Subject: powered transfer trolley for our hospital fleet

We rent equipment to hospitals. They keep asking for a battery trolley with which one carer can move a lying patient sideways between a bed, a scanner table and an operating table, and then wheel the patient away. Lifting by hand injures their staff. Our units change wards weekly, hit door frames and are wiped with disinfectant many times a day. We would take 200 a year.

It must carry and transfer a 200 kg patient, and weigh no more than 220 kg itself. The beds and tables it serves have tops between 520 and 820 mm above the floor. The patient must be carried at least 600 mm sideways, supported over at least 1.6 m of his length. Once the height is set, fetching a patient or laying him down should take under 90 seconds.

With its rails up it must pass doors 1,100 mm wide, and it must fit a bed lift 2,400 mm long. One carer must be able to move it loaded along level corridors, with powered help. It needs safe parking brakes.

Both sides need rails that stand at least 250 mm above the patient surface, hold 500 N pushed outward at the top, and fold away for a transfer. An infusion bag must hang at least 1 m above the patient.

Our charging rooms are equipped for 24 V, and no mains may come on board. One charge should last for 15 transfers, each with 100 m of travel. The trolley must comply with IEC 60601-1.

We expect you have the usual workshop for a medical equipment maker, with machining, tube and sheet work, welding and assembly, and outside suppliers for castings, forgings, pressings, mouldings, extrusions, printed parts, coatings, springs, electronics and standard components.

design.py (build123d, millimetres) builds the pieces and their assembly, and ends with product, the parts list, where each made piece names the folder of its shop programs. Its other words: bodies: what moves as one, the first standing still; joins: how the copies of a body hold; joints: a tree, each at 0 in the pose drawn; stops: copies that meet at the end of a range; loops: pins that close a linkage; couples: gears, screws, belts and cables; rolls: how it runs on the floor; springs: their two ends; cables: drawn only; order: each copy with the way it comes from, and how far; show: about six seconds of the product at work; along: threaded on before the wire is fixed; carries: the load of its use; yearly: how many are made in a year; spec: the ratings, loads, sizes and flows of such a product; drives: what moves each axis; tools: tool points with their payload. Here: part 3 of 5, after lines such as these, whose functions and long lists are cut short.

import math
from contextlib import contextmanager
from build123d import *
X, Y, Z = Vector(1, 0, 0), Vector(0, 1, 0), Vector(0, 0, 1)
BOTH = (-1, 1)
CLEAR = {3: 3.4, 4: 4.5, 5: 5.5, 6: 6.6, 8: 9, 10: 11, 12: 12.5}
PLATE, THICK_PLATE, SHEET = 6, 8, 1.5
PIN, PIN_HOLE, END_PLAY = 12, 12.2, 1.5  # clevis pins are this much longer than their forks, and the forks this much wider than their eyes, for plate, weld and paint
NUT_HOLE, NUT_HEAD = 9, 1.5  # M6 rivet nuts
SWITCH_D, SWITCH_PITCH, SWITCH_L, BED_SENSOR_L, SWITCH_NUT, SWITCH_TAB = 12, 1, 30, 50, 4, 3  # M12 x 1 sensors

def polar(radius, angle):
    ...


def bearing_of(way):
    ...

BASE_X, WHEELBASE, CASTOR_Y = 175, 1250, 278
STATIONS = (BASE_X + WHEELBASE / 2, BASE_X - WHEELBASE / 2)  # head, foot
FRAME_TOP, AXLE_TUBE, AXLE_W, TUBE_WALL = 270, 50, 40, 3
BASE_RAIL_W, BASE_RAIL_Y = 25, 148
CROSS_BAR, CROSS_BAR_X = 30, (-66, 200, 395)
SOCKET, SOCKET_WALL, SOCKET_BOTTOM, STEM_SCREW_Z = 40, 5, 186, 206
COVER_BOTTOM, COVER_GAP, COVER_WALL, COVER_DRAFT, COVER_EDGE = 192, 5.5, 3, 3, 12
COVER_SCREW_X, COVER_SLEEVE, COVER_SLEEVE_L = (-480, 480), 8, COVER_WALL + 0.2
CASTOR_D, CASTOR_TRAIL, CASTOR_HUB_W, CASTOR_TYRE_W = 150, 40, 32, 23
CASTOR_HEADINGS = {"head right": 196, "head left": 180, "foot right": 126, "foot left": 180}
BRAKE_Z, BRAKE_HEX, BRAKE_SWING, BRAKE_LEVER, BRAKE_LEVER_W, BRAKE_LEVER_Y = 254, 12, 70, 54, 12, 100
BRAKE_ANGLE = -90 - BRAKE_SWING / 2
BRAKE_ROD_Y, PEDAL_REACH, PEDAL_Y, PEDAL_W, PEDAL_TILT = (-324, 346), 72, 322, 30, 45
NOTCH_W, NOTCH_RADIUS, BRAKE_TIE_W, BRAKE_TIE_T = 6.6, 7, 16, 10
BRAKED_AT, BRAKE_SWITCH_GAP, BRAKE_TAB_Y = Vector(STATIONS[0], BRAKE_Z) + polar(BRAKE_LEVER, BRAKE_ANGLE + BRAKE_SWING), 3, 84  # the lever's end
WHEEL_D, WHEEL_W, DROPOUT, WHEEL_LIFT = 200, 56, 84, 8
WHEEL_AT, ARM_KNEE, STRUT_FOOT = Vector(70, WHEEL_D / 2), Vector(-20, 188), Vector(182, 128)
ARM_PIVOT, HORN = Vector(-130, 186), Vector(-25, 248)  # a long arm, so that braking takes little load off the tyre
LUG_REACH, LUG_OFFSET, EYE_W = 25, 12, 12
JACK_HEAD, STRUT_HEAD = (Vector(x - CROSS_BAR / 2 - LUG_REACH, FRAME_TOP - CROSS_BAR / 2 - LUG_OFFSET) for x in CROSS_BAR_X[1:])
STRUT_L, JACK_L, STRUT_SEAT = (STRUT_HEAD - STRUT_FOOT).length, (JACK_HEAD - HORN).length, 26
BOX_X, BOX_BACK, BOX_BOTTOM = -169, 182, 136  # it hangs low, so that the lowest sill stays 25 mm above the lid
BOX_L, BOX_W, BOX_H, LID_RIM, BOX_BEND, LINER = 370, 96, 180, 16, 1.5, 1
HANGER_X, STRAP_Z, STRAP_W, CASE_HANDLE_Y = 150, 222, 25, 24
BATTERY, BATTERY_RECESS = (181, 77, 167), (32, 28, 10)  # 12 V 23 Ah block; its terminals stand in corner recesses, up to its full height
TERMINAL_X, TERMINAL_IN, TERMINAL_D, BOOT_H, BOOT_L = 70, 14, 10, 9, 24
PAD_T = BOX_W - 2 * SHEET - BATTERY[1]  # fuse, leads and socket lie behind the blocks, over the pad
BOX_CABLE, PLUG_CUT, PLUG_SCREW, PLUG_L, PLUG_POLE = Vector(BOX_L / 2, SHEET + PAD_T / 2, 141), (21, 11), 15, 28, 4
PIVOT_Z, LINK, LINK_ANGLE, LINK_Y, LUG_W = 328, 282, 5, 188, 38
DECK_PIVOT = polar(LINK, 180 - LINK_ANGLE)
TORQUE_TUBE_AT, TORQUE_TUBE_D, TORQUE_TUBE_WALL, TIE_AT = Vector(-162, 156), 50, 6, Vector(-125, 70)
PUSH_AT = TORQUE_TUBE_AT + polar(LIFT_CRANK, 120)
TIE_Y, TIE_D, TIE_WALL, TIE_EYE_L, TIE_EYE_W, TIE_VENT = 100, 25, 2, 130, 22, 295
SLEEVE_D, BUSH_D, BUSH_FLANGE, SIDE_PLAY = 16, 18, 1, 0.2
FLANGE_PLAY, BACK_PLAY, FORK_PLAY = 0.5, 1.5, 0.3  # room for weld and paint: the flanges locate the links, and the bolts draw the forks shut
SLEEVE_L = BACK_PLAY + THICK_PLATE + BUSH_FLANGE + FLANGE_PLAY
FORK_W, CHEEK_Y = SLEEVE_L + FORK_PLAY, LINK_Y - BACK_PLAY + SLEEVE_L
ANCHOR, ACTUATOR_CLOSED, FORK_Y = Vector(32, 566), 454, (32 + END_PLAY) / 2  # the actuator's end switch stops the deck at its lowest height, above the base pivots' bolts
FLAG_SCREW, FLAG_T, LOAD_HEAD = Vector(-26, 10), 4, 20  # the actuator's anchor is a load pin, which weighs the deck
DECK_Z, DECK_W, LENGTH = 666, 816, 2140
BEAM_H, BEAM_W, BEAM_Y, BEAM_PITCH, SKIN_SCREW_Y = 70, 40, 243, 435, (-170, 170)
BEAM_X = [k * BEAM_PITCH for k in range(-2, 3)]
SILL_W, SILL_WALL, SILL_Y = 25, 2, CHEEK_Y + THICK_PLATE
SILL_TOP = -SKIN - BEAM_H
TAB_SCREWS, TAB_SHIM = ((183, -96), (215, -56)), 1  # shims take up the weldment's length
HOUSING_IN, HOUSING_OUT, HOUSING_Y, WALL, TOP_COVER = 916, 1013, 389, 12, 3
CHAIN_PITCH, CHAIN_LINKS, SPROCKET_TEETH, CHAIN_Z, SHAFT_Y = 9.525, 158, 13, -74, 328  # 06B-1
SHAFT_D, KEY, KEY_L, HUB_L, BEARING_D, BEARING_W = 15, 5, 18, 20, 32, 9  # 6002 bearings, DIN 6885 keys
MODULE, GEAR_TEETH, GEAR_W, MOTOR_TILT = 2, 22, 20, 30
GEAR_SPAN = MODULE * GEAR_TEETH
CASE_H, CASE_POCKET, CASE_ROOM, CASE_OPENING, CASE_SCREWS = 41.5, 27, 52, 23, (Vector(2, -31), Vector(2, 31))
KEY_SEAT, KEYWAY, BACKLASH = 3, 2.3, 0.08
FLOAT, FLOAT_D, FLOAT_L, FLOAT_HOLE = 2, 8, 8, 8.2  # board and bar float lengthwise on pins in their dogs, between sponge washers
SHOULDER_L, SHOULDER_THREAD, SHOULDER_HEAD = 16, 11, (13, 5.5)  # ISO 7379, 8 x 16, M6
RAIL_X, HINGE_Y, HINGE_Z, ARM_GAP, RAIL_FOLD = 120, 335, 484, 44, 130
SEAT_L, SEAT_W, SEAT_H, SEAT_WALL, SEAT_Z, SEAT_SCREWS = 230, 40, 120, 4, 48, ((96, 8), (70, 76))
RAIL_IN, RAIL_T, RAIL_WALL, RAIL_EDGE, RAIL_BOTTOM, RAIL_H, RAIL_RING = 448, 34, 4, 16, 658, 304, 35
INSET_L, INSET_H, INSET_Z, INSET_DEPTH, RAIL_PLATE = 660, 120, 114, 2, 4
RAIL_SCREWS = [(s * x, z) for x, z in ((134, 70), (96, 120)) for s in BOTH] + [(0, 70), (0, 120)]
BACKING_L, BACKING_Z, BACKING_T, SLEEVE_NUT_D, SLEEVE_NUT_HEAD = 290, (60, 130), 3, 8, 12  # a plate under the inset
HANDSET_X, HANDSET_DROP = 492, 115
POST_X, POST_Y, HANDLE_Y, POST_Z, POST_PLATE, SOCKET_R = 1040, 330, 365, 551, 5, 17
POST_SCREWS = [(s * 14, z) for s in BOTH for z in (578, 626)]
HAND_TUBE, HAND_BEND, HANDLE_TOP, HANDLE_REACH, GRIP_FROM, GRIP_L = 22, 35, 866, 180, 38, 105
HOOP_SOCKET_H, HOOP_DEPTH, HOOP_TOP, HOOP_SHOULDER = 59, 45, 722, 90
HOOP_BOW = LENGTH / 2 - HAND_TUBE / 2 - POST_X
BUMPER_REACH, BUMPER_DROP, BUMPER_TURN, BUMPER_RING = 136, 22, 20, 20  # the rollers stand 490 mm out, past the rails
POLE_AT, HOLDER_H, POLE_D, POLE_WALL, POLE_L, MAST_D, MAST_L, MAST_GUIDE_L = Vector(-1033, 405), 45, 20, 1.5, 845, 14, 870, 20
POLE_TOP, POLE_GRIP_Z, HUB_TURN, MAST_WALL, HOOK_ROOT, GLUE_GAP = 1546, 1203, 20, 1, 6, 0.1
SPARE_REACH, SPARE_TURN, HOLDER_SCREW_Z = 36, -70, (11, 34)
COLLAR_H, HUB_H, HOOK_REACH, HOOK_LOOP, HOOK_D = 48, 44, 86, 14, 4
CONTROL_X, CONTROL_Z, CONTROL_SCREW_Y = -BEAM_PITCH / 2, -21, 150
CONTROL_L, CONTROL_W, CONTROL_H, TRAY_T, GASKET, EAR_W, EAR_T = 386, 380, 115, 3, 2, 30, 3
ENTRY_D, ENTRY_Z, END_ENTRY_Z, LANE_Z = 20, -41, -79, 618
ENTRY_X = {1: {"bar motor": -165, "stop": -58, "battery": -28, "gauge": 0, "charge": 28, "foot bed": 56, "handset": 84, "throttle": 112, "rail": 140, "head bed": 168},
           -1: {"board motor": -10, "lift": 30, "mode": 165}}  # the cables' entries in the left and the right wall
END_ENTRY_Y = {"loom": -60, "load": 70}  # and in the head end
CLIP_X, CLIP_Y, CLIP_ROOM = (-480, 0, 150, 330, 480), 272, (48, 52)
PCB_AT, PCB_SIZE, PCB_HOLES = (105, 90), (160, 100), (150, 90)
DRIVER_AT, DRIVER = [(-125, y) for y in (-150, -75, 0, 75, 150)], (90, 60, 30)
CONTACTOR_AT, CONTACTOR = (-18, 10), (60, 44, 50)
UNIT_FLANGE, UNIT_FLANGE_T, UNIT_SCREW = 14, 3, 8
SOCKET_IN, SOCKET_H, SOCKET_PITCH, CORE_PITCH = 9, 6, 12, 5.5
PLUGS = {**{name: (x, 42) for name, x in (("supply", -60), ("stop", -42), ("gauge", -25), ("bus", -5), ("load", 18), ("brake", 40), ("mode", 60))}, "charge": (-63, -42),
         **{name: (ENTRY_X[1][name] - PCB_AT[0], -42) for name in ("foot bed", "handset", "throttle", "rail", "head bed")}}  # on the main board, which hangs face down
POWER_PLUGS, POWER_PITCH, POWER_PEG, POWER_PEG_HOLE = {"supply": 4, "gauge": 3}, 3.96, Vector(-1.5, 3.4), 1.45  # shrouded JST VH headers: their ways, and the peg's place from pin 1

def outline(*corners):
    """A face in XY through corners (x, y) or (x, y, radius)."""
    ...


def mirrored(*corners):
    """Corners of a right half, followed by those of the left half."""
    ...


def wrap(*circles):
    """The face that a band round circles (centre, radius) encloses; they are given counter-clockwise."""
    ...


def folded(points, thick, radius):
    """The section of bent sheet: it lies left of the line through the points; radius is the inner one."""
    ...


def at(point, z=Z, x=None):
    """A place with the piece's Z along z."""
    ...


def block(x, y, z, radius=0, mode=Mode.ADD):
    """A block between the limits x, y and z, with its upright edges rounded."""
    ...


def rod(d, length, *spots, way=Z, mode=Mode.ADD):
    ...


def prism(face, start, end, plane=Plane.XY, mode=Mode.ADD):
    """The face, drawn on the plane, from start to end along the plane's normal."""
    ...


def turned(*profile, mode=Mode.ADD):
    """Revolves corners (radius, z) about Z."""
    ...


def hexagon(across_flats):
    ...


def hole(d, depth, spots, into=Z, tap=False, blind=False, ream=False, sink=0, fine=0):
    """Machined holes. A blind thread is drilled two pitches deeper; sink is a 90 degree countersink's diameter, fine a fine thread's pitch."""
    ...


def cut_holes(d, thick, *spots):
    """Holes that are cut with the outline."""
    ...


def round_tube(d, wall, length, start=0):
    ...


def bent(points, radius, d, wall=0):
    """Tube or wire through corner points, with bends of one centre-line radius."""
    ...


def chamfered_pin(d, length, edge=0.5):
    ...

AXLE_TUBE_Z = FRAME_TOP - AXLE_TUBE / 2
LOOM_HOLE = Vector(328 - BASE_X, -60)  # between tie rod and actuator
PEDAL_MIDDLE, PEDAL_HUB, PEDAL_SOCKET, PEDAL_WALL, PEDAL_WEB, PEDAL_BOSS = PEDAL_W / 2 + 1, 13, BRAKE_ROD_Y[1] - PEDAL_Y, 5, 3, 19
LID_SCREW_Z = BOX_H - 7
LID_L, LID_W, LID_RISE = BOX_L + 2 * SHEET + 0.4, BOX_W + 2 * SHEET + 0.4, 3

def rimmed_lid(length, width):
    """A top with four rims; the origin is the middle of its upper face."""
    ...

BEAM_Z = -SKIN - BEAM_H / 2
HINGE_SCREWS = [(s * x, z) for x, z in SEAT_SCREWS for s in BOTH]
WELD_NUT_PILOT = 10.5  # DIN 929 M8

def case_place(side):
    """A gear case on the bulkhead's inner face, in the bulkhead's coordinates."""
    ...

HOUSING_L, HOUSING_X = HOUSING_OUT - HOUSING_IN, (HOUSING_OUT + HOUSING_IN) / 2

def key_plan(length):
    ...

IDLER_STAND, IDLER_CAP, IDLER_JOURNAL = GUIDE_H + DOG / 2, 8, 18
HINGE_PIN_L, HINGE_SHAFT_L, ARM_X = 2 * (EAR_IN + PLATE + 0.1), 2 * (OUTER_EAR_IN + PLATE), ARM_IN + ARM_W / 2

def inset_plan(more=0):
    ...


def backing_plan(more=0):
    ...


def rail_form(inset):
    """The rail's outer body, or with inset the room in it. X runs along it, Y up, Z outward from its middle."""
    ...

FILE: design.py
def make_side_rail():
    with BuildPart() as p:
        add(rail_form(0))
        add(rail_form(RAIL_WALL), mode=Mode.SUBTRACT)
        hole(SLEEVE_NUT_D, RAIL_T - INSET_DEPTH - BACKING_T, [(*c, -RAIL_T / 2) for c in RAIL_SCREWS])
    return p.part


def make_backing_plate():
    """With the rail plate it grips the moulding between them."""
    with BuildPart() as p:
        extrude(backing_plan(), BACKING_T)
        hole(SLEEVE_NUT_D + 0.2, BACKING_T, [(*c, BACKING_T) for c in RAIL_SCREWS], -Z, sink=SLEEVE_NUT_HEAD)
    return p.part


SLEEVE_NUT_L = RAIL_T - INSET_DEPTH


def make_sleeve_nut():
    """It reaches through both walls to the rail plate, so the screw's force goes past the plastic."""
    r, head = SLEEVE_NUT_D / 2, SLEEVE_NUT_HEAD / 2
    with BuildPart() as p:
        turned((0, 0), (head, 0), (r, r - head), (r, 0.3 - SLEEVE_NUT_L), (r - 0.3, -SLEEVE_NUT_L), (3, -SLEEVE_NUT_L), (3, 20 - SLEEVE_NUT_L), (0, 20 - SLEEVE_NUT_L))
        prism(hexagon(4), -3, 0, mode=Mode.SUBTRACT)
    return p.part


def make_rail_inset():
    with BuildPart() as p:
        extrude(inset_plan(), 1, dir=Z)
    return p.part


def make_rivet_nut():
    with BuildPart() as p:
        turned((3.6, NUT_HEAD), (6.5, NUT_HEAD), (6.5, 0), (4.45, 0), (4.45, -16.5), (3, -16.5), (3, -10), (3.6, -10))
    return p.part


def make_handset():
    """It hangs by its clip: the origin is the middle of the rail's top bar, Y is up and Z outward."""
    back, bar = RAIL_T / 2, RAIL_RING / 2
    with BuildPart() as p:
        prism(outline(*mirrored((22, -HANDSET_DROP, 12), (29, -60, 120), (27, 42, 14))), back + 2, back + 26)
        fillet(p.faces().sort_by(Axis.Z)[-1].edges(), 5)
        prism(folded([(-back, -8), (-back, bar), (back, bar), (back, -20)], 2.5, 12), -11, 11, Plane.ZY)
        rod(12, 15, (0, 1 - HANDSET_DROP, back + 14), way=-Y)
        rod(7, 30, (0, -HANDSET_DROP, back + 14), way=-Y)
    return p.part


def make_handset_keys():
    with BuildPart() as p:
        for s in BOTH:
            for y in (20, -8, -34, -64):
                block((s * 12 - 9, s * 12 + 9), (y - 9, y + 9), (0, 1.2), 3)
        block((-22, 22), (-76, 32), (0, 0.3), 5)
    return p.part


# ---------------------------------------------------------------- handles, hoops and drip pole

POST_TOP = POST_Z + POST_PLATE
HOOP_FOOT = POST_TOP + HOOP_SOCKET_H - HOOP_DEPTH
HANDLE_PATH = [(0, 0, 0), (0, 0, HANDLE_TOP - POST_TOP), (0, -HANDLE_REACH, HANDLE_TOP - POST_TOP)]
HOOP_HALF = [(0, POST_Y, 0), (0, POST_Y, HOOP_TOP - HOOP_FOOT), (HOOP_BOW, POST_Y - HOOP_SHOULDER, HOOP_TOP - HOOP_FOOT)]
HOOP_PATH = HOOP_HALF + [(x, -y, z) for x, y, z in HOOP_HALF[::-1]]
HANDLE_WALL, HOOP_WALL, POST_UP, SOCKET_SCREW_Z = 2, 1.5, POST_SCREWS[-1][1] - POST_Z + 10, HOOP_SOCKET_H - 18


def make_post_bracket():
    """Its origin is under the hoop's socket."""
    back = HOUSING_OUT - POST_X
    with BuildPart() as p:
        prism(folded([(back, POST_UP), (back, 0), (19, 0)], POST_PLATE, POST_PLATE + 1.5), -50, 50, Plane.XZ)
        fillet(p.edges().filter_by(Axis.Z).group_by(Axis.X)[-1], 14)
        fillet(p.edges().filter_by(Axis.X).group_by(Axis.Z)[-1], 14)
        rod(CLEAR[6], POST_PLATE, *[(back, y, z - POST_Z) for y, z in POST_SCREWS], way=X, mode=Mode.SUBTRACT)
        hole(CLEAR[8], POST_PLATE, [(0, s * (HANDLE_Y - POST_Y), 0) for s in (-1, 0, 1)])
    return p.part


def make_handle_web():
    """It ties a handle to its bracket's upright."""
    with BuildPart() as p:
        block((HOUSING_OUT + POST_PLATE - POST_X, -HAND_TUBE / 2), (14, POST_UP - 2), (0, POST_PLATE))
    return p.part


def make_hoop_socket():
    with BuildPart() as p:
        turned((0, 0), (SOCKET_R - 1.5, 0), (SOCKET_R, 1.5), (SOCKET_R, HOOP_SOCKET_H - 2), (SOCKET_R - 2, HOOP_SOCKET_H), (0, HOOP_SOCKET_H))
        hole(HAND_TUBE + 0.5, HOOP_DEPTH, [(0, 0, HOOP_SOCKET_H)], -Z, blind=True, sink=HAND_TUBE + 1.5)
        hole(8, HOOP_SOCKET_H - HOOP_DEPTH, [(0, 0, 0)], tap=True)
        hole(5, 7, [(SOCKET_R, 0, SOCKET_SCREW_Z)], -X, tap=True)
    return p.part


def make_handle():
    with BuildPart() as p:
        bent(HANDLE_PATH, HAND_BEND, HAND_TUBE, HANDLE_WALL)
    return p.part


def make_end_hoop():
    with BuildPart() as p:
        bent(HOOP_PATH, HAND_BEND, HAND_TUBE, HOOP_WALL)
    return p.part


def grip(tube, d, length):
    bore, r = 0.97 * tube, d / 2  # it is stretched over the tube
    with BuildPart() as p:
        turned((bore / 2, 0), (r + 1.5, 0, 1), (r + 1.5, 5, 1), (r - 1, 8, 3), (r + 0.5, length / 2, 300), (r - 1, length - 8, 3), (r + 1.5, length - 5, 1), (r + 1.5, length, 1), (bore / 2, length))
    return p.part


def make_hand_grip():
    with BuildPart() as p:
        add(grip(HAND_TUBE, 32, GRIP_L))
        for angle in range(0, 360, 90):  # rows of dimples
            rod(7, 4, *[polar(14.2, angle) + Z * (GRIP_L / 2 + 16 * k) for k in range(-2, 3)], way=polar(1, angle), mode=Mode.SUBTRACT)
    return p.part


def make_pole_grip():
    return grip(POLE_D, 27, 100)


POD_W, POD_LEAN, POD_SCREW = 42, -58, polar(1, 205)


def make_mode_pod():
    """A set screw holds it on the handle's end; Z runs inward along the tube, and X along the pod."""
    with BuildPart() as p:
        extrude(wrap(((0, 0), 25), ((58, -15), 5), ((58, 15), 5)), POD_W)
        fillet(p.faces().sort_by(Axis.Z)[-1].edges(), 4)
        extrude(Pos(0, 0, POD_W) * wrap(((-2, 3), 16), ((38, 2), 13)), 4, taper=35)  # the raised cover and its three screws
        rod(4, 1.2, *[(x, y, POD_W) for x, y in ((16, -17), (56, -13), (56, 13))])
        rod(HAND_TUBE, HANDLE_REACH - GRIP_FROM - GRIP_L, mode=Mode.SUBTRACT)
        block((18, 46), (-30, -8), (11, 31), mode=Mode.SUBTRACT)
        rod(6, 30, Z * POD_W / 2, way=POD_SCREW, mode=Mode.SUBTRACT)
    return p.part


def make_mode_rocker():
    with BuildPart() as p:
        prism(outline((18, -8), (46, -8), (46, -24, 1), (32, -23), (18, -28, 1)), 11, 31)
    return p.part


def make_throttle_pod():
    with BuildPart() as p:
        extrude(wrap(((0, 0), 27), ((60, -16), 5), ((60, 14), 5)), POD_W)
        fillet(p.faces().sort_by(Axis.Z)[-1].edges(), 4)
        prism(wrap(((0, 0), 20), (polar(46, -75), 9)), 18, POD_W - 2)  # thumb lever
        for x in (22, 44):  # horn and reverse keys
            block((x - 8, x + 8), (14, 29), (10, 32), 2)
        rod(22, 6, (0, 0, POD_W / 2) + polar(25, 150), way=polar(1, 150))
        rod(6, 30, Z * POD_W / 2, way=POD_SCREW, mode=Mode.SUBTRACT)
        rod(HAND_TUBE, HANDLE_REACH - GRIP_FROM - GRIP_L, mode=Mode.SUBTRACT)
    return p.part


def make_bumper_post():
    with BuildPart() as p:
        chamfered_pin(32, BUMPER_DROP)
        hole(CLEAR[8], BUMPER_DROP, [(0, 0, BUMPER_DROP)], -Z)
    return p.part


def make_bumper_arm():
    with BuildPart() as p:
        extrude(wrap(((0, 0), 16), ((BUMPER_REACH, 0), 13)), POST_PLATE)
        cut_holes(CLEAR[8], POST_PLATE, (0, 0), (BUMPER_REACH, 0))
        hole(4, POST_PLATE, [(BUMPER_RING, 0)], tap=True)
    return p.part


def make_bumper_axle():
    with BuildPart() as p:
        turned((0, 13), (4, 13), (4, 0), (8, 0), (8, -4), (6, -4), (6, -24.2), (9, -24.2), (9, -27), (0, -27))
    return p.part


def make_bumper_roller():
    with BuildPart() as p:
        turned((6.05, -4.1), (32, -4.1, 9), (32, -24.1, 9), (6.05, -24.1))
    return p.part


HOLDER_REACH = POLE_AT - Vector(-POST_X, POST_Y)
POLE_FOOT = POST_TOP + HOOP_SOCKET_H + 5


def holder(reach):
    """It sits on a hoop's leg, which is its origin."""
    with BuildPart() as p:
        extrude(wrap(((0, 0), SOCKET_R), ((reach, 0), SOCKET_R)), HOLDER_H)
        hole(HAND_TUBE + 0.5, HOLDER_H, [(0, 0, HOLDER_H)], -Z)
        hole(POLE_D + 0.5, HOLDER_H - 5, [(reach, 0, HOLDER_H)], -Z, blind=True)
        hole(5, 7, [(0, SOCKET_R, z) for z in HOLDER_SCREW_Z], -Y, tap=True)
        hole(5, 8, [(reach + SOCKET_R, 0, HOLDER_H / 2)], -X, tap=True)
    return p.part


def make_pole_holder():
    return holder(HOLDER_REACH.length)


def make_spare_holder():
    """It is turned in under the hoop while it is not in use."""
    return holder(SPARE_REACH)


def make_pole_tube():
    with BuildPart() as p:
        round_tube(POLE_D, POLE_WALL, POLE_L)
    return p.part


def make_pole_mast():
    with BuildPart() as p:
        round_tube(MAST_D, MAST_WALL, MAST_L)
    return p.part


COLLAR_D, COLLAR_SEAT, HUB_SEAT, HOOK_Z = 32, 24, 24, 34


def make_pole_collar():
    with BuildPart() as p:
        chamfered_pin(COLLAR_D, COLLAR_H, 2)
        hole(MAST_D + 0.5, COLLAR_H, [(0, 0, COLLAR_H)], -Z)
        cut_holes(POLE_D + GLUE_GAP, COLLAR_SEAT, (0, 0))
        hole(4, 10, [(COLLAR_D / 2, 0, COLLAR_H - 12)], -X, tap=True)
    return p.part


def make_mast_guide():
    with BuildPart() as p:  # it runs in the tube and stops under the collar
        chamfered_pin(POLE_D - 2 * POLE_WALL - 0.4, MAST_GUIDE_L)
        cut_holes(MAST_D + GLUE_GAP, MAST_GUIDE_L, (0, 0))
    return p.part


def make_pole_hub():
    with BuildPart() as p:
        turned((0, 0), (10, 0), (11, 1), (12, 20), (22, 26), (22, HUB_H - 3), (19, HUB_H), (0, HUB_H))
        cut_holes(MAST_D + 0.2, HUB_SEAT, (0, 0))
        for k in range(4):
            rod(HOOK_D + 0.2, 22 - HOOK_ROOT, polar(22, 90 * k) + Z * HOOK_Z, way=-polar(1, 90 * k), mode=Mode.SUBTRACT)
    return p.part


HOOK_TURN, HOOK_FLAT = 145, 2  # two bends with a short straight between


def make_pole_hook():
    """Its origin is the end that is glued into the hub."""
    with BuildPart() as p:
        with BuildLine(Plane.XZ) as line:
            arm = Line((0, 0), (HOOK_REACH - HOOK_ROOT, 0))
            curl = JernArc(arm @ 1, arm % 1, HOOK_LOOP, -HOOK_TURN)
            flat = PolarLine(curl @ 1, HOOK_FLAT, -HOOK_TURN)
            JernArc(flat @ 1, flat % 1, HOOK_LOOP, -HOOK_TURN)
        sweep(Face(Wire.make_circle(HOOK_D / 2, Plane.YZ)), line.wire())
    return p.part


# ---------------------------------------------------------------- control box

PCB_SCREWS = [(s * PCB_HOLES[0] / 2, t * PCB_HOLES[1] / 2) for s in BOTH for t in BOTH]
UNITS = [(spot, DRIVER) for spot in DRIVER_AT] + [(CONTACTOR_AT, CONTACTOR)]
UNIT_SCREWS = [(x + s * (size[0] / 2 + UNIT_SCREW), y) for (x, y), size in UNITS for s in BOTH]
PILLARS = [(PCB_AT[0] + x, PCB_AT[1] + y) for x, y in PCB_SCREWS]
EAR_Z = SILL_TOP - NUT_HEAD - EAR_T - CONTROL_Z  # the ears' underside
CONTROL_SCREWS = [(e * BEAM_PITCH / 2, s * CONTROL_SCREW_Y, EAR_Z) for e in BOTH for s in BOTH]
CONTROL_LID, CONTROL_LID_Z = [size + 2 * SHEET + 0.4 for size in (CONTROL_L, CONTROL_W)], -CONTROL_H - GASKET - SHEET
CONTROL_LID_SCREWS, CONTROL_LID_SCREW_Z = (-120, 120), 7 - CONTROL_H


def tray_line():
    return mirrored((CONTROL_L / 2, -CONTROL_H), (CONTROL_L / 2, 0))


def make_control_tray():
    """Top and both ends. The box hangs under two beams and opens downward: with the lid off, every plug, fuse and unit is reached from below."""
    with BuildPart() as p:
        prism(folded(tray_line(), TRAY_T, TRAY_T), SHEET - CONTROL_W / 2, CONTROL_W / 2 - SHEET, Plane.XZ)
        rod(ENTRY_D, TRAY_T, *[(CONTROL_L / 2, y, END_ENTRY_Z) for y in END_ENTRY_Y.values()], way=-X, mode=Mode.SUBTRACT)
        hole(4, TRAY_T, UNIT_SCREWS, -Z, tap=True)
        hole(3, TRAY_T, PILLARS, -Z, tap=True)
        for e in BOTH:
            hole(4, TRAY_T, [(e * CONTROL_L / 2, y, CONTROL_LID_SCREW_Z) for y in CONTROL_LID_SCREWS], -e * X, tap=True)
    return p.part


def tray_wall(side):
    """It is welded all round to the tray's edge."""
    with BuildPart() as p:
        extrude(outline(*[(x, z, 0 if z else 2 * TRAY_T) for x, z in tray_line()]), SHEET)
        cut_holes(ENTRY_D, SHEET, *[(x, ENTRY_Z) for x in ENTRY_X[side].values()])
    return p.part


def make_tray_wall_left():
    return tray_wall(1)


def make_tray_wall_right():
    return tray_wall(-1)


def make_tray_ear():
    """Its origin is the screw's hole; its -X edge is welded to the tray."""
    with BuildPart() as p:
        extrude(outline(((CONTROL_L - BEAM_PITCH) / 2, EAR_W / 2), ((CONTROL_L - BEAM_PITCH) / 2, -EAR_W / 2), (12, -EAR_W / 2, 6), (12, EAR_W / 2, 6)), EAR_T)
        cut_holes(CLEAR[6], EAR_T, (0, 0))
    return p.part


def make_control_lid():
    with BuildPart() as p:
        rimmed_lid(*CONTROL_LID)
        for e in BOTH:
            hole(CLEAR[4], SHEET, [(e * CONTROL_LID[0] / 2, y, CONTROL_LID_Z - CONTROL_LID_SCREW_Z) for y in CONTROL_LID_SCREWS], -e * X)
    return p.part


def make_lid_gasket():
    """It is drawn squeezed from 3 mm."""
    x, y = CONTROL_L / 2 - 0.5, CONTROL_W / 2 - 0.5
    with BuildPart() as p:
        block((-x, x), (-y, y), (0, GASKET))
        block((10 - x, x - 10), (10 - y, y - 10), (0, GASKET), mode=Mode.SUBTRACT)
    return p.part


def make_cable_holder():
    """Its foot is at z = 0. The cables run along X, and are tied to it."""
    w, h = CLIP_ROOM
    with BuildPart() as p:
        block((-10, 10), (-w / 2 - 2, w / 2 + 2), (0, 2), 2)
        prism(folded([(-w / 2, 2), (-w / 2, h + 2), (w / 2, h + 2), (w / 2, 2)], 2, 4), -4, 4, Plane.YZ)
    return p.part


def make_main_board():
    with BuildPart() as p:
        block((-PCB_SIZE[0] / 2, PCB_SIZE[0] / 2), (-PCB_SIZE[1] / 2, PCB_SIZE[1] / 2), (0, 1.6))
        cut_holes(3.2, 1.6, *PCB_SCREWS)
        cut_holes(POWER_PEG_HOLE, 1.6, *[Vector(PLUGS[name]) - X * POWER_PITCH * (ways - 1) / 2 + POWER_PEG for name, ways in POWER_PLUGS.items()])
    return p.part


def unit(size, fins):
    """A cased unit with a flange at each end of its base and keyed sockets on top."""
    l, w, h = size
    with BuildPart() as p:
        block((-l / 2, l / 2), (-w / 2, w / 2), (0, h), 3)
        for k in range(fins):
            y = (k + 0.5) * w / fins - w / 2
            block((-l / 2, l / 2 - 2 * SOCKET_IN), (y - 2, y + 2), (h - 7, h), mode=Mode.SUBTRACT)
        block((l / 2 - 2 * SOCKET_IN, l / 2), (-18, 18), (h, h + SOCKET_H))
        block((-l / 2 - UNIT_FLANGE, l / 2 + UNIT_FLANGE), (3 - w / 2, w / 2 - 3), (0, UNIT_FLANGE_T), 3)
        cut_holes(CLEAR[4], UNIT_FLANGE_T, *[(s * (l / 2 + UNIT_SCREW), 0) for s in BOTH])
    return p.part


def make_motor_driver():
    return unit(DRIVER, 7)


def make_contactor():
    return unit(CONTACTOR, 0)


# ---------------------------------------------------------------- standard parts

KEY_SIZE = {3: 2.5, 4: 3, 5: 4, 6: 5, 8: 6}
BUTTON = {3: (5.7, 1.65, 2), 4: (7.6, 2.2, 2.5), 5: (9.5, 2.75, 3), 6: (10.5, 3.3, 4), 8: (14, 4.4, 5)}  # head diameter, height, key


def shank(d, length):
    return (0, -length), (0.39 * d, -length), (d / 2, 0.11 * d - length)


def cap_screw(d, length):
    head = {4: 7, 5: 8.5, 6: 10, 8: 13}[d] / 2
    with BuildPart() as p:
        turned(*shank(d, length), (d / 2, 0), (head, 0), (head, 0.9 * d), (0.9 * head, d), (0, d))
        prism(hexagon(KEY_SIZE[d]), 0.45 * d, d, mode=Mode.SUBTRACT)
    return p.part


def button_screw(d, length):
    head, height, key = BUTTON[d]
    with BuildPart() as p:
        turned(*shank(d, length), (d / 2, 0), (head / 2, 0), (head / 2, 0.15 * height), (0.4 * head, 0.7 * height, d / 2), (0.65 * key, height), (0, height))
        prism(hexagon(key), 0.4 * height, height, mode=Mode.SUBTRACT)
    return p.part


def sunk_screw(d, length):
    with BuildPart() as p:
        turned(*shank(d, length), (d / 2, -0.62 * d), (1.12 * d, 0), (0, 0))
        prism(hexagon(BUTTON[d][2]), -0.44 * d, 0, mode=Mode.SUBTRACT)
    return p.part

def tapping_screw(d, length):
    with BuildPart() as p:
        turned((0, -length), (d / 2, d - length), (d / 2, 0), (0.96 * d, 0), (0.96 * d, 0.72 * d, 0.5 * d), (0, 0.72 * d))
        for x, y in ((0.5 * d, 0.4), (0.4, 0.5 * d)):
            block((-x, x), (-y, y), (0.3 * d, d), mode=Mode.SUBTRACT)
    return p.part


def set_screw(d, length):
    with BuildPart() as p:
        turned(*shank(d, length), (d / 2, 0), (0, 0))
        prism(hexagon(d / 2), -0.39 * d, 0, mode=Mode.SUBTRACT)
    return p.part


def thumb_screw(d, length, head):
    with BuildPart() as p:
        turned(*shank(d, length), (d / 2, 0), (d, 0), (d, d), (head / 2, d), (head / 2, 1.9 * d, 0.5), (0, 1.9 * d))
    return p.part


def make_shoulder_screw():
    """Its origin is the shoulder's end, which seats on the tapped part."""
    (head, height), r, neck = SHOULDER_HEAD, FLOAT_D / 2 - 0.01, 2.3
    with BuildPart() as p:
        turned(*shank(6, SHOULDER_THREAD), (3, -2.6), (neck, -2.6), (neck, 0), (r - 0.25, 0), (r, 0.25), (r, SHOULDER_L), (head / 2, SHOULDER_L),
               (head / 2, SHOULDER_L + height - 0.5), (head / 2 - 0.5, SHOULDER_L + height), (0, SHOULDER_L + height))
        prism(hexagon(4), SHOULDER_L + 0.4 * height, SHOULDER_L + height, mode=Mode.SUBTRACT)
    return p.part


def hex_bolt(d, length):
    flats, height = {10: (16, 6.4), 12: (18, 7.5)}[d]
    with BuildPart() as p:
        extrude(hexagon(flats), height)
        turned(*shank(d, length), (d / 2, 0), (0, 0))
    return p.part


def nut(d, height, crown=0, dome=False):
    flats = {8: 13, 12: 18}[d]
    with BuildPart() as p:
        extrude(hexagon(flats), height)
        if crown:
            turned((0, height), (0.47 * flats, height), (0.47 * flats, crown, 0.46 * flats if dome else 1), (0, crown))
        cut_holes(d, 1.2 * d if dome else max(height, crown), (0, 0))
    return p.part


def ring(bore, d, length):
    with BuildPart() as p:
        round_tube(d, (d - bore) / 2, length)
    return p.part


def clevis_pin(d, grip, groove, clip):
    with BuildPart() as p:
        turned((0, -grip - clip - 3), (d / 2 - 0.5, -grip - clip - 3), (d / 2 - 0.02, -grip - clip - 2.5), (d / 2 - 0.02, -grip - clip - 0.05), (groove / 2, -grip - clip - 0.05), (groove / 2, -grip), (d / 2 - 0.02, -grip),
               (d / 2 - 0.02, 0), (0.75 * d, 0), (0.75 * d, d / 4), (0, d / 4))
    return p.part


def spring_pin(d, length):
    with BuildPart() as p:
        round_tube(d, d / 5, length)
        block((-d / 16, d / 16), (-d, 0), (0, length), mode=Mode.SUBTRACT)
    return p.part


def e_clip(groove, d, thick):
    with BuildPart() as p:
        round_tube(d, (d - groove) / 2, thick)
        block((0, d), (-0.42 * groove, 0.42 * groove), (0, thick), mode=Mode.SUBTRACT)
    return p.part


def parallel_key(length):
    with BuildPart() as p:
        extrude(key_plan(length), KEY)
    return p.part


def make_weld_nut():
    with BuildPart() as p:
        extrude(hexagon(14), 5.6)
        rod(WELD_NUT_PILOT - 0.1, 0.9, (0, 0, -0.9))
        cut_holes(8, 6.5, (0, 0, -0.9))
    return p.part


HEXAGON_STANDOFF_MALE_M = 3  # both threads, major diameter
HEXAGON_STANDOFF_MALE_PITCH = 0.5  # thread pitch
HEXAGON_STANDOFF_MALE_L = 8  # length of the hexagon, the height that it gives
HEXAGON_STANDOFF_MALE_STUD = 6  # stud length
HEXAGON_STANDOFF_MALE_AF = 5.5  # width across flats
HEXAGON_STANDOFF_MALE_DEPTH = 6  # female thread depth
STANDOFF = HEXAGON_STANDOFF_MALE_L


def make_hexagon_standoff_male_standoff():
    up, down = (Align.CENTER, Align.CENTER, Align.MIN), (Align.CENTER, Align.CENTER, Align.MAX)
    with BuildPart() as standoff:
        Cylinder(0.59 * HEXAGON_STANDOFF_MALE_AF, HEXAGON_STANDOFF_MALE_L, align=up)
        chamfer(standoff.edges().filter_by(GeomType.CIRCLE), 0.08 * HEXAGON_STANDOFF_MALE_AF)  # turned ends, which cut the hexagon's corners
        with BuildSketch():
            RegularPolygon(HEXAGON_STANDOFF_MALE_AF / 2, 6, major_radius=False, rotation=30)
        extrude(amount=HEXAGON_STANDOFF_MALE_L, mode=Mode.INTERSECT)
        with Locations((0, 0, HEXAGON_STANDOFF_MALE_L)):
            Cylinder(HEXAGON_STANDOFF_MALE_M / 2, HEXAGON_STANDOFF_MALE_DEPTH, align=down, mode=Mode.SUBTRACT)  # female thread, at its major diameter
        Cylinder(HEXAGON_STANDOFF_MALE_M / 2 - 0.65 * HEXAGON_STANDOFF_MALE_PITCH, 1.5 * HEXAGON_STANDOFF_MALE_PITCH, align=down)  # undercut
        with Locations((0, 0, -1.5 * HEXAGON_STANDOFF_MALE_PITCH)):
            Cylinder(HEXAGON_STANDOFF_MALE_M / 2, HEXAGON_STANDOFF_MALE_STUD - 1.5 * HEXAGON_STANDOFF_MALE_PITCH, align=down)  # stud
        chamfer(standoff.edges().group_by(Axis.Z)[0], 0.6 * HEXAGON_STANDOFF_MALE_PITCH)
    return standoff.part


def grommet(hole_d, wall, bore):
    r = hole_d / 2
    with BuildPart() as p:
        turned((bore / 2, 2), (r + 2, 2, 1), (r + 2, 0), (r, 0), (r, -wall), (r + 1, -wall), (r + 1, -wall - 1.5, 0.8), (bore / 2, -wall - 1.5))
    return p.part


# ---------------------------------------------------------------- places of all copies, in the order of assembly

PLACES, BODIES, JOINS, STEPS = {}, {"base": []}, [], [[]]


def aim(place, way):
    """A direction of the piece, as it lies in the product."""
    return Vector(*(round(c, 6) for c in (place * Pos(way)).position - place.position))


def copy_of(piece, body, place):
    PLACES.setdefault(piece, []).append(place)
    BODIES.setdefault(body, []).append(f"{piece}-{len(PLACES[piece])}")
    return BODIES[body][-1]


def put(names, way=None, travel=0, **words):
    STEPS[-1].append({"put": names, **({"from": list(way), "travel": travel} if travel else {}), **words})
    return names


def fit(piece, body, place, way=Z, travel=0, weld=(), press=(), glue=(), clamp=(), rests=(), tie=(), snap=(), **words):
    """One step of the order: the copy comes from way, a direction of its own, and is joined to the copies named."""
    name = copy_of(piece, body, place)
    put([name], aim(place, way), travel, **words)
    for kind, others in dict(weld=weld, press=press, glue=glue, clamp=clamp, rests=rests, tie=tie, snap=snap).items():
        JOINS.extend([name, other, kind] for other in ([others] if isinstance(others, str) else others))
    return name


def fit_unit(parts, way=None, travel=0, **words):
    """A bought unit: its parts (piece, body, place) go in together."""
    return put([copy_of(*part) for part in parts], way, travel, **words)


def fasten(piece, body, spots, out, frame=Location(), travel=0, **words):
    """Screws whose heads look toward out; spots and out are given in the frame."""
    names = [copy_of(piece, body, frame * at(Vector(*spot), out)) for spot in spots]
    return put(names, aim(frame, out), travel or float(piece.split("x")[-1]) + 1, **words)


@contextmanager
def group(name, way=None, travel=0, **words):
    """What is fitted inside is built aside, and then put in as one."""
    STEPS.append([])
    yield
    steps = STEPS.pop()
    STEPS[-1].append({"group": name, "steps": steps})
    put(["@" + name], way, travel, **words)


def xz(point, y=0):
    return Vector(point.X, y, point.Y)


def upright(point, y, thick=0, angle=0):
    """A flat piece drawn in (x, z), with its middle plane at y."""
    return at(xz(point, y + thick / 2), -Y, X) * Rot(0, 0, angle)


def lengthwise(x, y, z, s=1):
    """A piece drawn in (y, z), or turned end for end."""
    return at((x, y, z), s * X, s * Y)


def between(start, end):
    """A strut drawn along Z with its eyes about Y, from start toward end in (x, z)."""
    way = xz(end - start).normalized()
    return at(xz(start), way, Y.cross(way))


def rivet_nuts(body, spots, out, holder, frame=Location()):
    JOINS.extend([name, holder, "crimp"] for name in fasten("Rivet nut", body, spots, out, frame, 20))


def pin_through(body, point, half_fork):
    """A 12 mm clevis pin along Y, with its E-clip; it is drawn in the middle of its end play."""
    grip = 2 * half_fork + END_PLAY
    fit(f"Clevis pin 12x{grip:.0f}", body, at(xz(point, -grip / 2), -Y), Z, grip + 6)
    fit("E-clip 9", body, at(xz(point, grip / 2), Y, Z), -X, 14)


def sensor_through(piece, body, face, stand):
    """A sensor with a nut on each side of its tab; face is the place of its sensing face, which stands this far in front of the tab."""
    with group(piece.lower(), aim(face, -Z), stand + SWITCH_TAB + 2):
        fit(piece, body, face)
        fit("Switch nut", body, face * Pos(0, 0, -stand - SWITCH_TAB - SWITCH_NUT), Z, stand + 10)
    fit("Switch nut", body, face * Pos(0, 0, -stand), Z, stand + 2)


SIDES, ENDS = {"right": -1, "left": 1}, {"head": 1, "foot": -1}
LUG_Y = (EYE_W + END_PLAY + PLATE) / 2
HANGER_Y = DROPOUT / 2 + 1.5 * PLATE + 1
COVER_TOP = FRAME_TOP + COVER_GAP + COVER_WALL
PIVOTS = {end: Vector(x, PIVOT_Z) for end, x in zip(ENDS, STATIONS)}

# The base frame is MIG welded
rails = [fit("Base rail", "base", lengthwise(BASE_X, s * BASE_RAIL_Y, AXLE_TUBE_Z), Y, 60) for s in BOTH]
bars = [fit("Cross bar", "base", at((x, 0, FRAME_TOP - CROSS_BAR / 2), Y), -Y, 60, weld=rails) for x in CROSS_BAR_X]
for (end, e), x in zip(ENDS.items(), STATIONS):
    axle = fit("Axle tube", "base", at((x, 0, AXLE_TUBE_Z), -Y), e * X, 60, weld=rails)
    for s in BOTH:
        fit("Castor socket", "base", Pos(x, s * CASTOR_Y, (FRAME_TOP + SOCKET_BOTTOM) / 2) * Rot(0, 0, 90 - 90 * s), Y, 60, weld=axle)
        for y in (CHEEK_Y - FORK_W - PLATE / 2, CHEEK_Y + PLATE / 2):
            fit("Pivot lug", "base", upright(PIVOTS[end], s * y, PLATE), Y, 100, weld=axle)
    if end == "head":
        fit("Brake switch tab", "base", upright(BRAKED_AT, BRAKE_TAB_Y, SWITCH_TAB), X, 30, weld=axle)
for s in BOTH:
    fit("Wheel hanger", "base", upright(ARM_PIVOT, s * HANGER_Y, PLATE), -Y, 100, weld=bars[0])
    for x, bar in zip(CROSS_BAR_X[1:], bars[1:]):
        fit("Wheel lug", "base", at((x - CROSS_BAR / 2, s * LUG_Y - PLATE / 2, FRAME_TOP - CROSS_BAR / 2), Y, -X), X, 60, weld=bar)
hangers = [fit("Battery hanger", "base", lengthwise(BOX_X + s * HANGER_X - PLATE / 2, BOX_BACK, BOX_BOTTOM), -Y, 160, weld=rails[1]) for s in BOTH]
for s, hanger in zip(BOTH, hangers):
    fit("Battery ledge", "base", Pos(BOX_X + s * HANGER_X, BOX_BACK, BOX_BOTTOM), Z, 30, weld=hanger)
BRAKE_SWITCH = at(xz(BRAKED_AT, BRAKE_LEVER_Y - PLATE / 2 - BRAKE_SWITCH_GAP), Y)
sensor_through("Brake switch", "base", BRAKE_SWITCH, BRAKE_SWITCH.position.Y - BRAKE_TAB_Y - SWITCH_TAB / 2)

with group("drive wheel", -Z, 270):
    half = DROPOUT / 2
    collar_l = half - EYE_W / 2 - SIDE_PLAY
    fit("Wheel arm", "wheel arm", upright(ARM_PIVOT, half + PLATE / 2, PLATE))
    for point in (STRUT_FOOT, HORN):
        fit("Spacer pin", "wheel arm", at(xz(point, half), -Y), Z, 20)
        fasten("Button screw M6x20", "wheel arm", [xz(point, half + PLATE)], Y)
        fit("Eye collar", "wheel arm", at(xz(point, half), -Y), Z, DROPOUT + 2)
    strut = between(STRUT_FOOT, STRUT_HEAD)
    fit_unit([("Strut body", "strut body", strut), ("Strut rod", "strut rod", strut), ("Strut spring", "strut body", strut * Pos(0, 0, STRUT_SEAT))], -Y, 70)
    jack = between(JACK_HEAD, HORN) * Rot(0, 0, 180)
    fit_unit([("Wheel jack housing", "jack housing", jack), ("Wheel jack rod", "jack rod", jack)], -Y, 120)
    for point in (STRUT_FOOT, HORN):
        fit("Eye collar", "wheel arm", at(xz(point, -half), Y), -Z, collar_l + 2)
    hub = upright(WHEEL_AT, 0)
    fit_unit([("Hub motor axle", "wheel arm", hub), ("Hub motor shell", "drive wheel", hub), ("Hub motor tyre", "drive wheel", hub)], -Y, 130)
    fit("Wheel arm", "wheel arm", upright(ARM_PIVOT, -half - PLATE / 2, PLATE), Z, 40)
    fasten("Button screw M6x20", "wheel arm", [xz(point, -half - PLATE) for point in (STRUT_FOOT, HORN)], -Y)
    nuts = [fit("Lock nut M12", "wheel arm", at(xz(WHEEL_AT, s * (half + PLATE)), s * Y), Z, 20) for s in BOTH]
    fit("Axle boot", "wheel arm", at(xz(WHEEL_AT, -half - PLATE), -Y), Z, 20, press=nuts[0])
fit("Hinge pin", "base", at(xz(ARM_PIVOT, -HINGE_PIN_L / 2), Y), -Z, HINGE_PIN_L + 2)
for s in BOTH:
    fasten("Button screw M8x12", "base", [xz(ARM_PIVOT, s * HINGE_PIN_L / 2)], s * Y)  # with thread locker
for point in (STRUT_HEAD, JACK_HEAD):
    pin_through("base", point, LUG_Y + PLATE / 2)

CASTORS = {f"{end} {side}": (Vector(x, s * CASTOR_Y), end) for end, x in zip(ENDS, STATIONS) for side, s in SIDES.items()}
WHEELS = {name: Pos(spot) * Rot(0, 0, CASTOR_HEADINGS[name]) * at((CASTOR_TRAIL, 0, CASTOR_D / 2), Y) for name, (spot, _) in CASTORS.items()}
for name, (spot, end) in CASTORS.items():
    tyres = [("Castor tyre", name + " wheels", WHEELS[name] * Pos(0, 0, s * (CASTOR_HUB_W / 2 + 0.75 + CASTOR_TYRE_W / 2) - CASTOR_TYRE_W / 2)) for s in BOTH]
    stem = Pos(spot) * Rot(0, 0, 0 if spot.Y > 0 else 180)  # its screw looks inward, where a key reaches it under the cover
    fit_unit([("Castor stem", "base", stem), ("Castor cam", end + " brake", upright(Vector(spot.X, BRAKE_Z), spot.Y, 0, BRAKE_ANGLE)),
              ("Castor body", name + " castor", Pos(spot) * Rot(0, 0, CASTOR_HEADINGS[name])), ("Castor wheels", name + " wheels", WHEELS[name]), *tyres], -Z, 90)
    fasten("Button screw M8x16", "base", [(0, -SOCKET / 2, STEM_SCREW_Z)], -Y, stem)

BRAKE_PINS = {end: Vector(x, BRAKE_Z) + polar(BRAKE_LEVER, BRAKE_ANGLE) for end, x in zip(ENDS, STATIONS)}
BRAKE_TIE_Y = BRAKE_LEVER_Y + (PLATE + BRAKE_TIE_T) / 2 + SIDE_PLAY
with group("brake linkage", path=[[0, 0, -100]]):
    fit("Brake tie", "brake tie", upright((BRAKE_PINS["head"] + BRAKE_PINS["foot"]) / 2, BRAKE_TIE_Y, BRAKE_TIE_T))
    for end, x in zip(ENDS, STATIONS):
        fit("Brake lever", end + " brake", upright(Vector(x, BRAKE_Z), BRAKE_LEVER_Y, PLATE, BRAKE_ANGLE), Z, 20)
        fit("Clevis pin 6x16", end + " brake", at(xz(BRAKE_PINS[end], BRAKE_LEVER_Y - PLATE / 2), -Y), Z, 24)
        fit("E-clip 5", end + " brake", at(xz(BRAKE_PINS[end], BRAKE_TIE_Y + BRAKE_TIE_T / 2 + SIDE_PLAY), Y, Z), -X, 10)

cover_screws = [Vector(BASE_X + x, s * BASE_RAIL_Y, FRAME_TOP) for x in COVER_SCREW_X for s in BOTH]
for s, rail in zip(BOTH, rails):
    rivet_nuts("base", [spot for spot in cover_screws if spot.Y * s > 0], Z, rail)
fit_unit([("Cover spacer", "base", Pos(spot + Z * NUT_HEAD)) for spot in cover_screws], Z, 20)
fit("Base cover", "base", Pos(BASE_X, 0, COVER_BOTTOM), Z, 170)
fasten("Button screw M6x25", "base", [spot + Z * (COVER_GAP + COVER_SLEEVE_L) for spot in cover_screws], Z)
LOOM_AT = LOOM_HOLE + Vector(BASE_X, 0, COVER_TOP)
fit("Cover grommet", "base", Pos(LOOM_AT), Z, 10)
for end, x in zip(ENDS, STATIONS):
    body = end + " brake"
    brake_rod = fit("Brake rod", body, upright(Vector(x, BRAKE_Z), BRAKE_ROD_Y[1], 0, BRAKE_ANGLE), -Z, 680)
    pedal = at((x, PEDAL_Y, BRAKE_Z), Y, -X) * Rot(0, 0, PEDAL_TILT)
    rocker = fit("Pedal", body, pedal, Z, 40)
    fasten("Button screw M5x12", body, [(0, 0, PEDAL_SOCKET + PEDAL_WEB)], Z, pedal, 22)
    for pad, s in (("Brake pad", 1), ("Release pad", -1)):
        fit(pad, body, pedal * at((s * PEDAL_REACH, 11, PEDAL_MIDDLE), Y), Z, 10, glue=rocker)
    fit("Rod cap", body, upright(Vector(x, BRAKE_Z), BRAKE_ROD_Y[0] + 10, 0, BRAKE_ANGLE), Z, 15, glue=brake_rod)

BOX_AT = Vector(BOX_X, BOX_BACK, BOX_BOTTOM)
with group("battery box", Z, 200):
    box = fit("Battery box", "base", Pos(BOX_AT))
    back = fit("Battery back", "base", Pos(BOX_AT), -Y, 100, weld=box)
    fit("Battery pad", "base", Pos(BOX_AT), Z, BOX_H, glue=back)
    for s in BOTH:
        place = Pos(BOX_AT + Vector(s * (BATTERY[0] / 2 + 0.1), BOX_W - SHEET - BATTERY[1] / 2, SHEET))
        battery = fit("Battery", "base", place, Z, BOX_H, rests=back)
        for t in BOTH:  # the outer terminals' leads leave inward, the link between the inner ones forward
            fit("Terminal boot", "base", place * at((t * TERMINAL_X, TERMINAL_IN - BATTERY[1] / 2, BATTERY[2]), Z, -s * X if s == t else Y), Z, 30, clamp=battery)
    FUSE_AT = BOX_AT + Vector(0, BOX_CABLE.Y, BOX_CABLE.Z - PLUG_POLE)
    fit("Battery fuse", "base", Pos(FUSE_AT - Y * PAD_T / 2), Z, 55, glue=back)
    PACK_PLUG = at(BOX_AT + BOX_CABLE, X, Z)
    fit("Battery plug", "base", PACK_PLUG, Z, 10)
    fasten("Button screw M3x5", "base", [(s * PLUG_SCREW, 0, 3) for s in BOTH], Z, PACK_PLUG)
    lid = Pos(BOX_AT + Vector(0, BOX_W / 2, BOX_H + LID_RISE))
    with group("battery lid", Z, 30):
        cover = fit("Battery lid", "base", lid)
        fit("Lid liner", "base", lid * Pos(0, -BOX_W / 2, -SHEET), -Z, LID_RIM + 4, glue=cover)
        fit("Case handle", "base", lid * Pos(0, CASE_HANDLE_Y), Z, 10)
        fasten("Button screw M4x8", "base", [(s * 40, CASE_HANDLE_Y, -SHEET) for s in BOTH], -Z, lid)
    for s in BOTH:
        fasten("Tapping screw 3.9x6.5", "base", [(s * LID_L / 2, 0, LID_SCREW_Z - BOX_H - LID_RISE)], s * X, lid)
fit("Battery strap", "base", Pos(BOX_X, BOX_BACK, STRAP_Z), tie=[box, *hangers], in_place="tied")


def bushed(point, face, s, eye_copy, body):
    """A lined bush with its flange at y = s * face."""
    fit("Pivot bush", body, at(xz(point, s * face), s * Y), Z, 12, press=eye_copy)


def sleeved(point, face, s, body):
    """The sleeve on which that bush turns; it goes in from behind."""
    fit("Pivot sleeve", body, at(xz(point, s * (face - THICK_PLATE - BACK_PLAY)), s * Y), -Z, SLEEVE_L + 1)


def bolt_through(point, body, s, head_y, nut_y, length, nut_piece):
    """It clamps the sleeve, with 40 N m; dome nuts get thread locker."""
    out = s * Y * math.copysign(1, head_y - nut_y)
    fit("Washer M12", body, at(xz(point, s * head_y), out), Z, 5)
    fasten(f"Hexagon bolt M12x{length}", body, [xz(point, s * head_y) + out * 2.5], out)
    fit(nut_piece, body, at(xz(point, s * nut_y), -out), Z, 22)


TIE_CRANK_Y = TIE_Y - THICK_PLATE / 2 - BACK_PLAY + SLEEVE_L
PUSH_PIN = PIVOTS["head"] + PUSH_AT
for end, pivot in PIVOTS.items():
    body, centre = end + " links", pivot + TORQUE_TUBE_AT
    with group(body, Z, 120):
        tube = fit("Torque tube", body, upright(centre, 0))
        links = {}
        for s in BOTH:
            if end == "head":
                fit("Lift crank", body, upright(centre, s * (FORK_Y + THICK_PLATE / 2), THICK_PLATE, bearing_of(PUSH_AT - TORQUE_TUBE_AT)), -s * Z, LINK_Y, weld=tube)
            if s < 0:  # a fork, so the tie rod's bolt is in double shear
                for y in (TIE_CRANK_Y - FORK_W - THICK_PLATE / 2, TIE_CRANK_Y + THICK_PLATE / 2):
                    fit("Tie crank", body, upright(centre, -y, THICK_PLATE, bearing_of(TIE_AT - TORQUE_TUBE_AT)), Z, 110, weld=tube)
            links[s] = fit("Lift link", body, upright(pivot, s * (LINK_Y + THICK_PLATE / 2), THICK_PLATE), -s * Z, 20, weld=tube)
        for s in BOTH:
            for point in (pivot, pivot + DECK_PIVOT):
                bushed(point, LINK_Y + THICK_PLATE, s, links[s], body)
            sleeved(pivot, LINK_Y + THICK_PLATE, s, "base")
    for s in BOTH:
        bolt_through(pivot, "base", s, CHEEK_Y + PLATE, CHEEK_Y - FORK_W - PLATE, 45, "Lock nut M12")
with group("tie rod", -Z, 50):  # it carries the foot links through their dead centre
    tube = fit("Tie rod", "tie rod", at(xz(PIVOTS["foot"] + TIE_AT, -TIE_Y), X))
    caps = {end: fit("Tie cap", "tie rod", at(xz(PIVOTS[end] + TIE_AT, -TIE_Y) - X * e * TIE_EYE_L, -e * X), -Z, 10, weld=tube) for end, e in ENDS.items()}
    eyes = {end: fit("Tie eye", "tie rod", upright(PIVOTS[end] + TIE_AT, -TIE_Y, THICK_PLATE, 90 + 90 * e), -X, 10, weld=caps[end]) for end, e in ENDS.items()}
    for end in ENDS:
        bushed(PIVOTS[end] + TIE_AT, TIE_Y + THICK_PLATE / 2, -1, eyes[end], "tie rod")
        sleeved(PIVOTS[end] + TIE_AT, TIE_Y + THICK_PLATE / 2, -1, end + " links")
        fit("Thrust washer", end + " links", at(xz(PIVOTS[end] + TIE_AT, THICK_PLATE / 2 + BACK_PLAY - TIE_Y), -Y), -Z, 5)
for end in ENDS:
    bolt_through(PIVOTS[end] + TIE_AT, end + " links", -1, TIE_CRANK_Y - FORK_W - THICK_PLATE, TIE_CRANK_Y + THICK_PLATE, 45, "Lock nut M12")

TRAY = Pos(CONTROL_X, 0, DECK_Z + CONTROL_Z)
ENTRIES = {name: (TRAY * Pos(x, s * CONTROL_W / 2, ENTRY_Z)).position for s, row in ENTRY_X.items() for name, x in row.items()}
END_ENTRIES = {name: (TRAY * Pos(CONTROL_L / 2, y, END_ENTRY_Z)).position for name, y in END_ENTRY_Y.items()}


def hung(spot, drop=0):
    """A place under the control box's top, facing down."""
    return TRAY * at((*spot, -TRAY_T - drop), -Z)


def control_box():
    tray = fit("Control tray", "deck", TRAY)
    for side, s in SIDES.items():  # TIG
        fit("Tray wall " + side, "deck", TRAY * upright(Vector(), s * (CONTROL_W - SHEET) / 2, SHEET), -s * Z, 10, weld=tray)
    for x, y, z in CONTROL_SCREWS:
        fit("Tray ear", "deck", TRAY * Pos(x, y, z) * Rot(0, 0, 180 * (x < 0)), X, 10, weld=tray)
    fit_unit([("Standoff", "deck", hung(spot)) for spot in PILLARS], -Z, CONTROL_H)
    fit("Main board", "deck", hung(PCB_AT, STANDOFF), Z, CONTROL_H)
    fasten("Button screw M3x5", "deck", [(*spot, -TRAY_T - STANDOFF - 1.6) for spot in PILLARS], -Z, TRAY)
    fit_unit([("Motor driver", "deck", hung(spot)) for spot in DRIVER_AT], -Z, CONTROL_H)
    fit("Contactor", "deck", hung(CONTACTOR_AT), Z, CONTROL_H)
    fasten("Button screw M4x8", "deck", [(*spot, -TRAY_T - UNIT_FLANGE_T) for spot in UNIT_SCREWS], -Z, TRAY)
    for s in BOTH:
        fit_unit([("Tray grommet", "deck", at(ENTRIES[name], s * Y)) for name in ENTRY_X[s]], s * Y, 10)
    fit_unit([("End grommet", "deck", at(spot, X)) for spot in END_ENTRIES.values()], X, 10)


ram, ACTUATOR_L = between(ANCHOR, PUSH_PIN), (PUSH_PIN - ANCHOR).length
with group("subframe", Z, 320):  # MIG welded and coated before plugs, actuator and control box go in
    sills = [fit("Sill", "deck", lengthwise(0, s * (SILL_Y + SILL_W / 2), DECK_Z + SILL_TOP - BEAM_H / 2), Y, 80) for s in BOTH]
    beams = [fit("Deck beam", "deck", at((x, 0, DECK_Z + BEAM_Z), -Y), Y, 20, weld=sills) for x in BEAM_X]
    for s, sill in zip(BOTH, sills):
        for end, e in ENDS.items():
            fit("Cheek plate", "deck", upright(PIVOTS[end] + DECK_PIVOT, s * (CHEEK_Y + THICK_PLATE / 2), THICK_PLATE), -Y, 80, weld=sill)
            fit("Sill tab", "deck", lengthwise(e * (HOUSING_IN - TAB_SHIM - THICK_PLATE / 2) - s * THICK_PLATE / 2, 0, DECK_Z, s), e * s * Z, 20, weld=sill)
        fit("Anchor lug", "deck", upright(ANCHOR, s * (FORK_Y + THICK_PLATE / 2), THICK_PLATE), X, 70, weld=beams[2])
    seats = []
    for s, sill in zip(BOTH, sills):
        place = lengthwise(RAIL_X, s * (SILL_Y + SILL_W + SEAT_W / 2), HINGE_Z + SEAT_Z, s)
        with group(f"hinge seat {s + 2}", s * Y, 30):
            seats.append(fit("Hinge seat", "deck", place, weld=sill))
            for x, z in HINGE_SCREWS:
                fit("Weld nut", "deck", place * at((SEAT_W / 2 - SEAT_WALL, z - SEAT_Z, x), -X), weld=seats[-1], path=[list(aim(place, -X * 2)), list(aim(place, Z * math.copysign(SEAT_L / 4, x)))])  # drawn onto its seat by a screw
    for s in BOTH:
        for seat, place in zip(seats, PLACES["Hinge seat"]):
            fit("Seat plug", "deck", place * at((0, 0, s * SEAT_L / 2), s * Z), Z, 12, press=seat)
        for x, beam in zip(BEAM_X, beams):
            fit("Beam plug", "deck", at((x, s * BEAM_Y, DECK_Z + BEAM_Z), s * Y), Z, 12, press=beam)
    fit_unit([("Lift actuator housing", "actuator housing", ram), ("Lift actuator motor", "actuator housing", ram * Pos(-60, 0, 75)),
              ("Lift actuator rod", "actuator rod", ram * Pos(0, 0, ACTUATOR_L))], path=[list(aim(ram, Z * 45)), [0, 0, -200]])
    LOAD_PIN = upright(ANCHOR, FORK_Y + THICK_PLATE)
    fit("Load pin", "deck", LOAD_PIN, -Z, 60)
    fasten("Button screw M5x12", "deck", [FLAG_SCREW - Z * FLAG_T], -Z, LOAD_PIN)  # with thread locker
    fit("Cable holder", "deck", at((BEAM_X[2], END_ENTRY_Y["loom"], DECK_Z + SILL_TOP), -Z), Z, 10, glue=beams[2])
    for e, beam in zip(BOTH, beams[1:3]):
        rivet_nuts("deck", [(x, y, z + EAR_T + NUT_HEAD) for x, y, z in CONTROL_SCREWS if x * e > 0], -Z, beam, TRAY)
    with group("control box", -Z, 150):
        control_box()
    fasten("Button screw M6x20", "deck", CONTROL_SCREWS, -Z, TRAY)
for pivot in PIVOTS.values():
    for s in BOTH:
        sleeved(pivot + DECK_PIVOT, LINK_Y + THICK_PLATE, s, "deck")
        bolt_through(pivot + DECK_PIVOT, "deck", s, CHEEK_Y - SLEEVE_L, SILL_Y, 35, "Dome nut M12")
pin_through("head links", PUSH_PIN, FORK_Y + THICK_PLATE)

# End housings. Each is seen from outside: X across, Y up, Z outward from the bulkhead's inner face
HOUSINGS = {end: lengthwise(e * HOUSING_IN, 0, DECK_Z, e) for end, e in ENDS.items()}
DRIVES = {"board": -1, "bar": 1}  # the side on which each coupling shaft lies
SHAFTS = {drive: Vector(0, s * SHAFT_Y, DECK_Z + CHAIN_Z) for drive, s in DRIVES.items()}
STUBS = {(end, drive): HOUSINGS[end] * Pos(e * s * SHAFT_Y, CHAIN_Z) * Rot(0, 0, 90) for end, e in ENDS.items() for drive, s in DRIVES.items()}

MOTORS = {drive: HOUSINGS[end] * case_place(-1) * Pos(GEAR_SPAN, 0, -CASE_H) for drive, end in zip(DRIVES, ENDS)}
GEAR_PHASE = 180 - (90 - MOTOR_TILT) + 180 / GEAR_TEETH
CHAIN_PLANES = {"board": WALL + IDLER_STAND, "bar": HOUSING_L - WALL - IDLER_STAND}
NAMED = {}  # copies that the couples and stops speak of


def bearing(place, way, shaft_body, seat, stub):
    inner, outer = fit_unit([("Bearing inner ring", shaft_body, place), ("Bearing outer ring", "deck", place)], aim(place, way), 85)
    JOINS.extend([[inner, stub, "press"], [outer, seat, "press"]])


def key_in(shaft, z, body, piece="Key", d=SHAFT_D):
    fit(piece, body, shaft * at((d / 2 - KEY_SEAT, 0, z), X, Z), Z, 5)


def end_screw(shaft, z, body):
    fit("End washer", body, shaft * Pos(0, 0, z), Z, 5)
    fasten("Button screw M5x12", body, [(0, 0, z + 1.2)], Z, shaft)
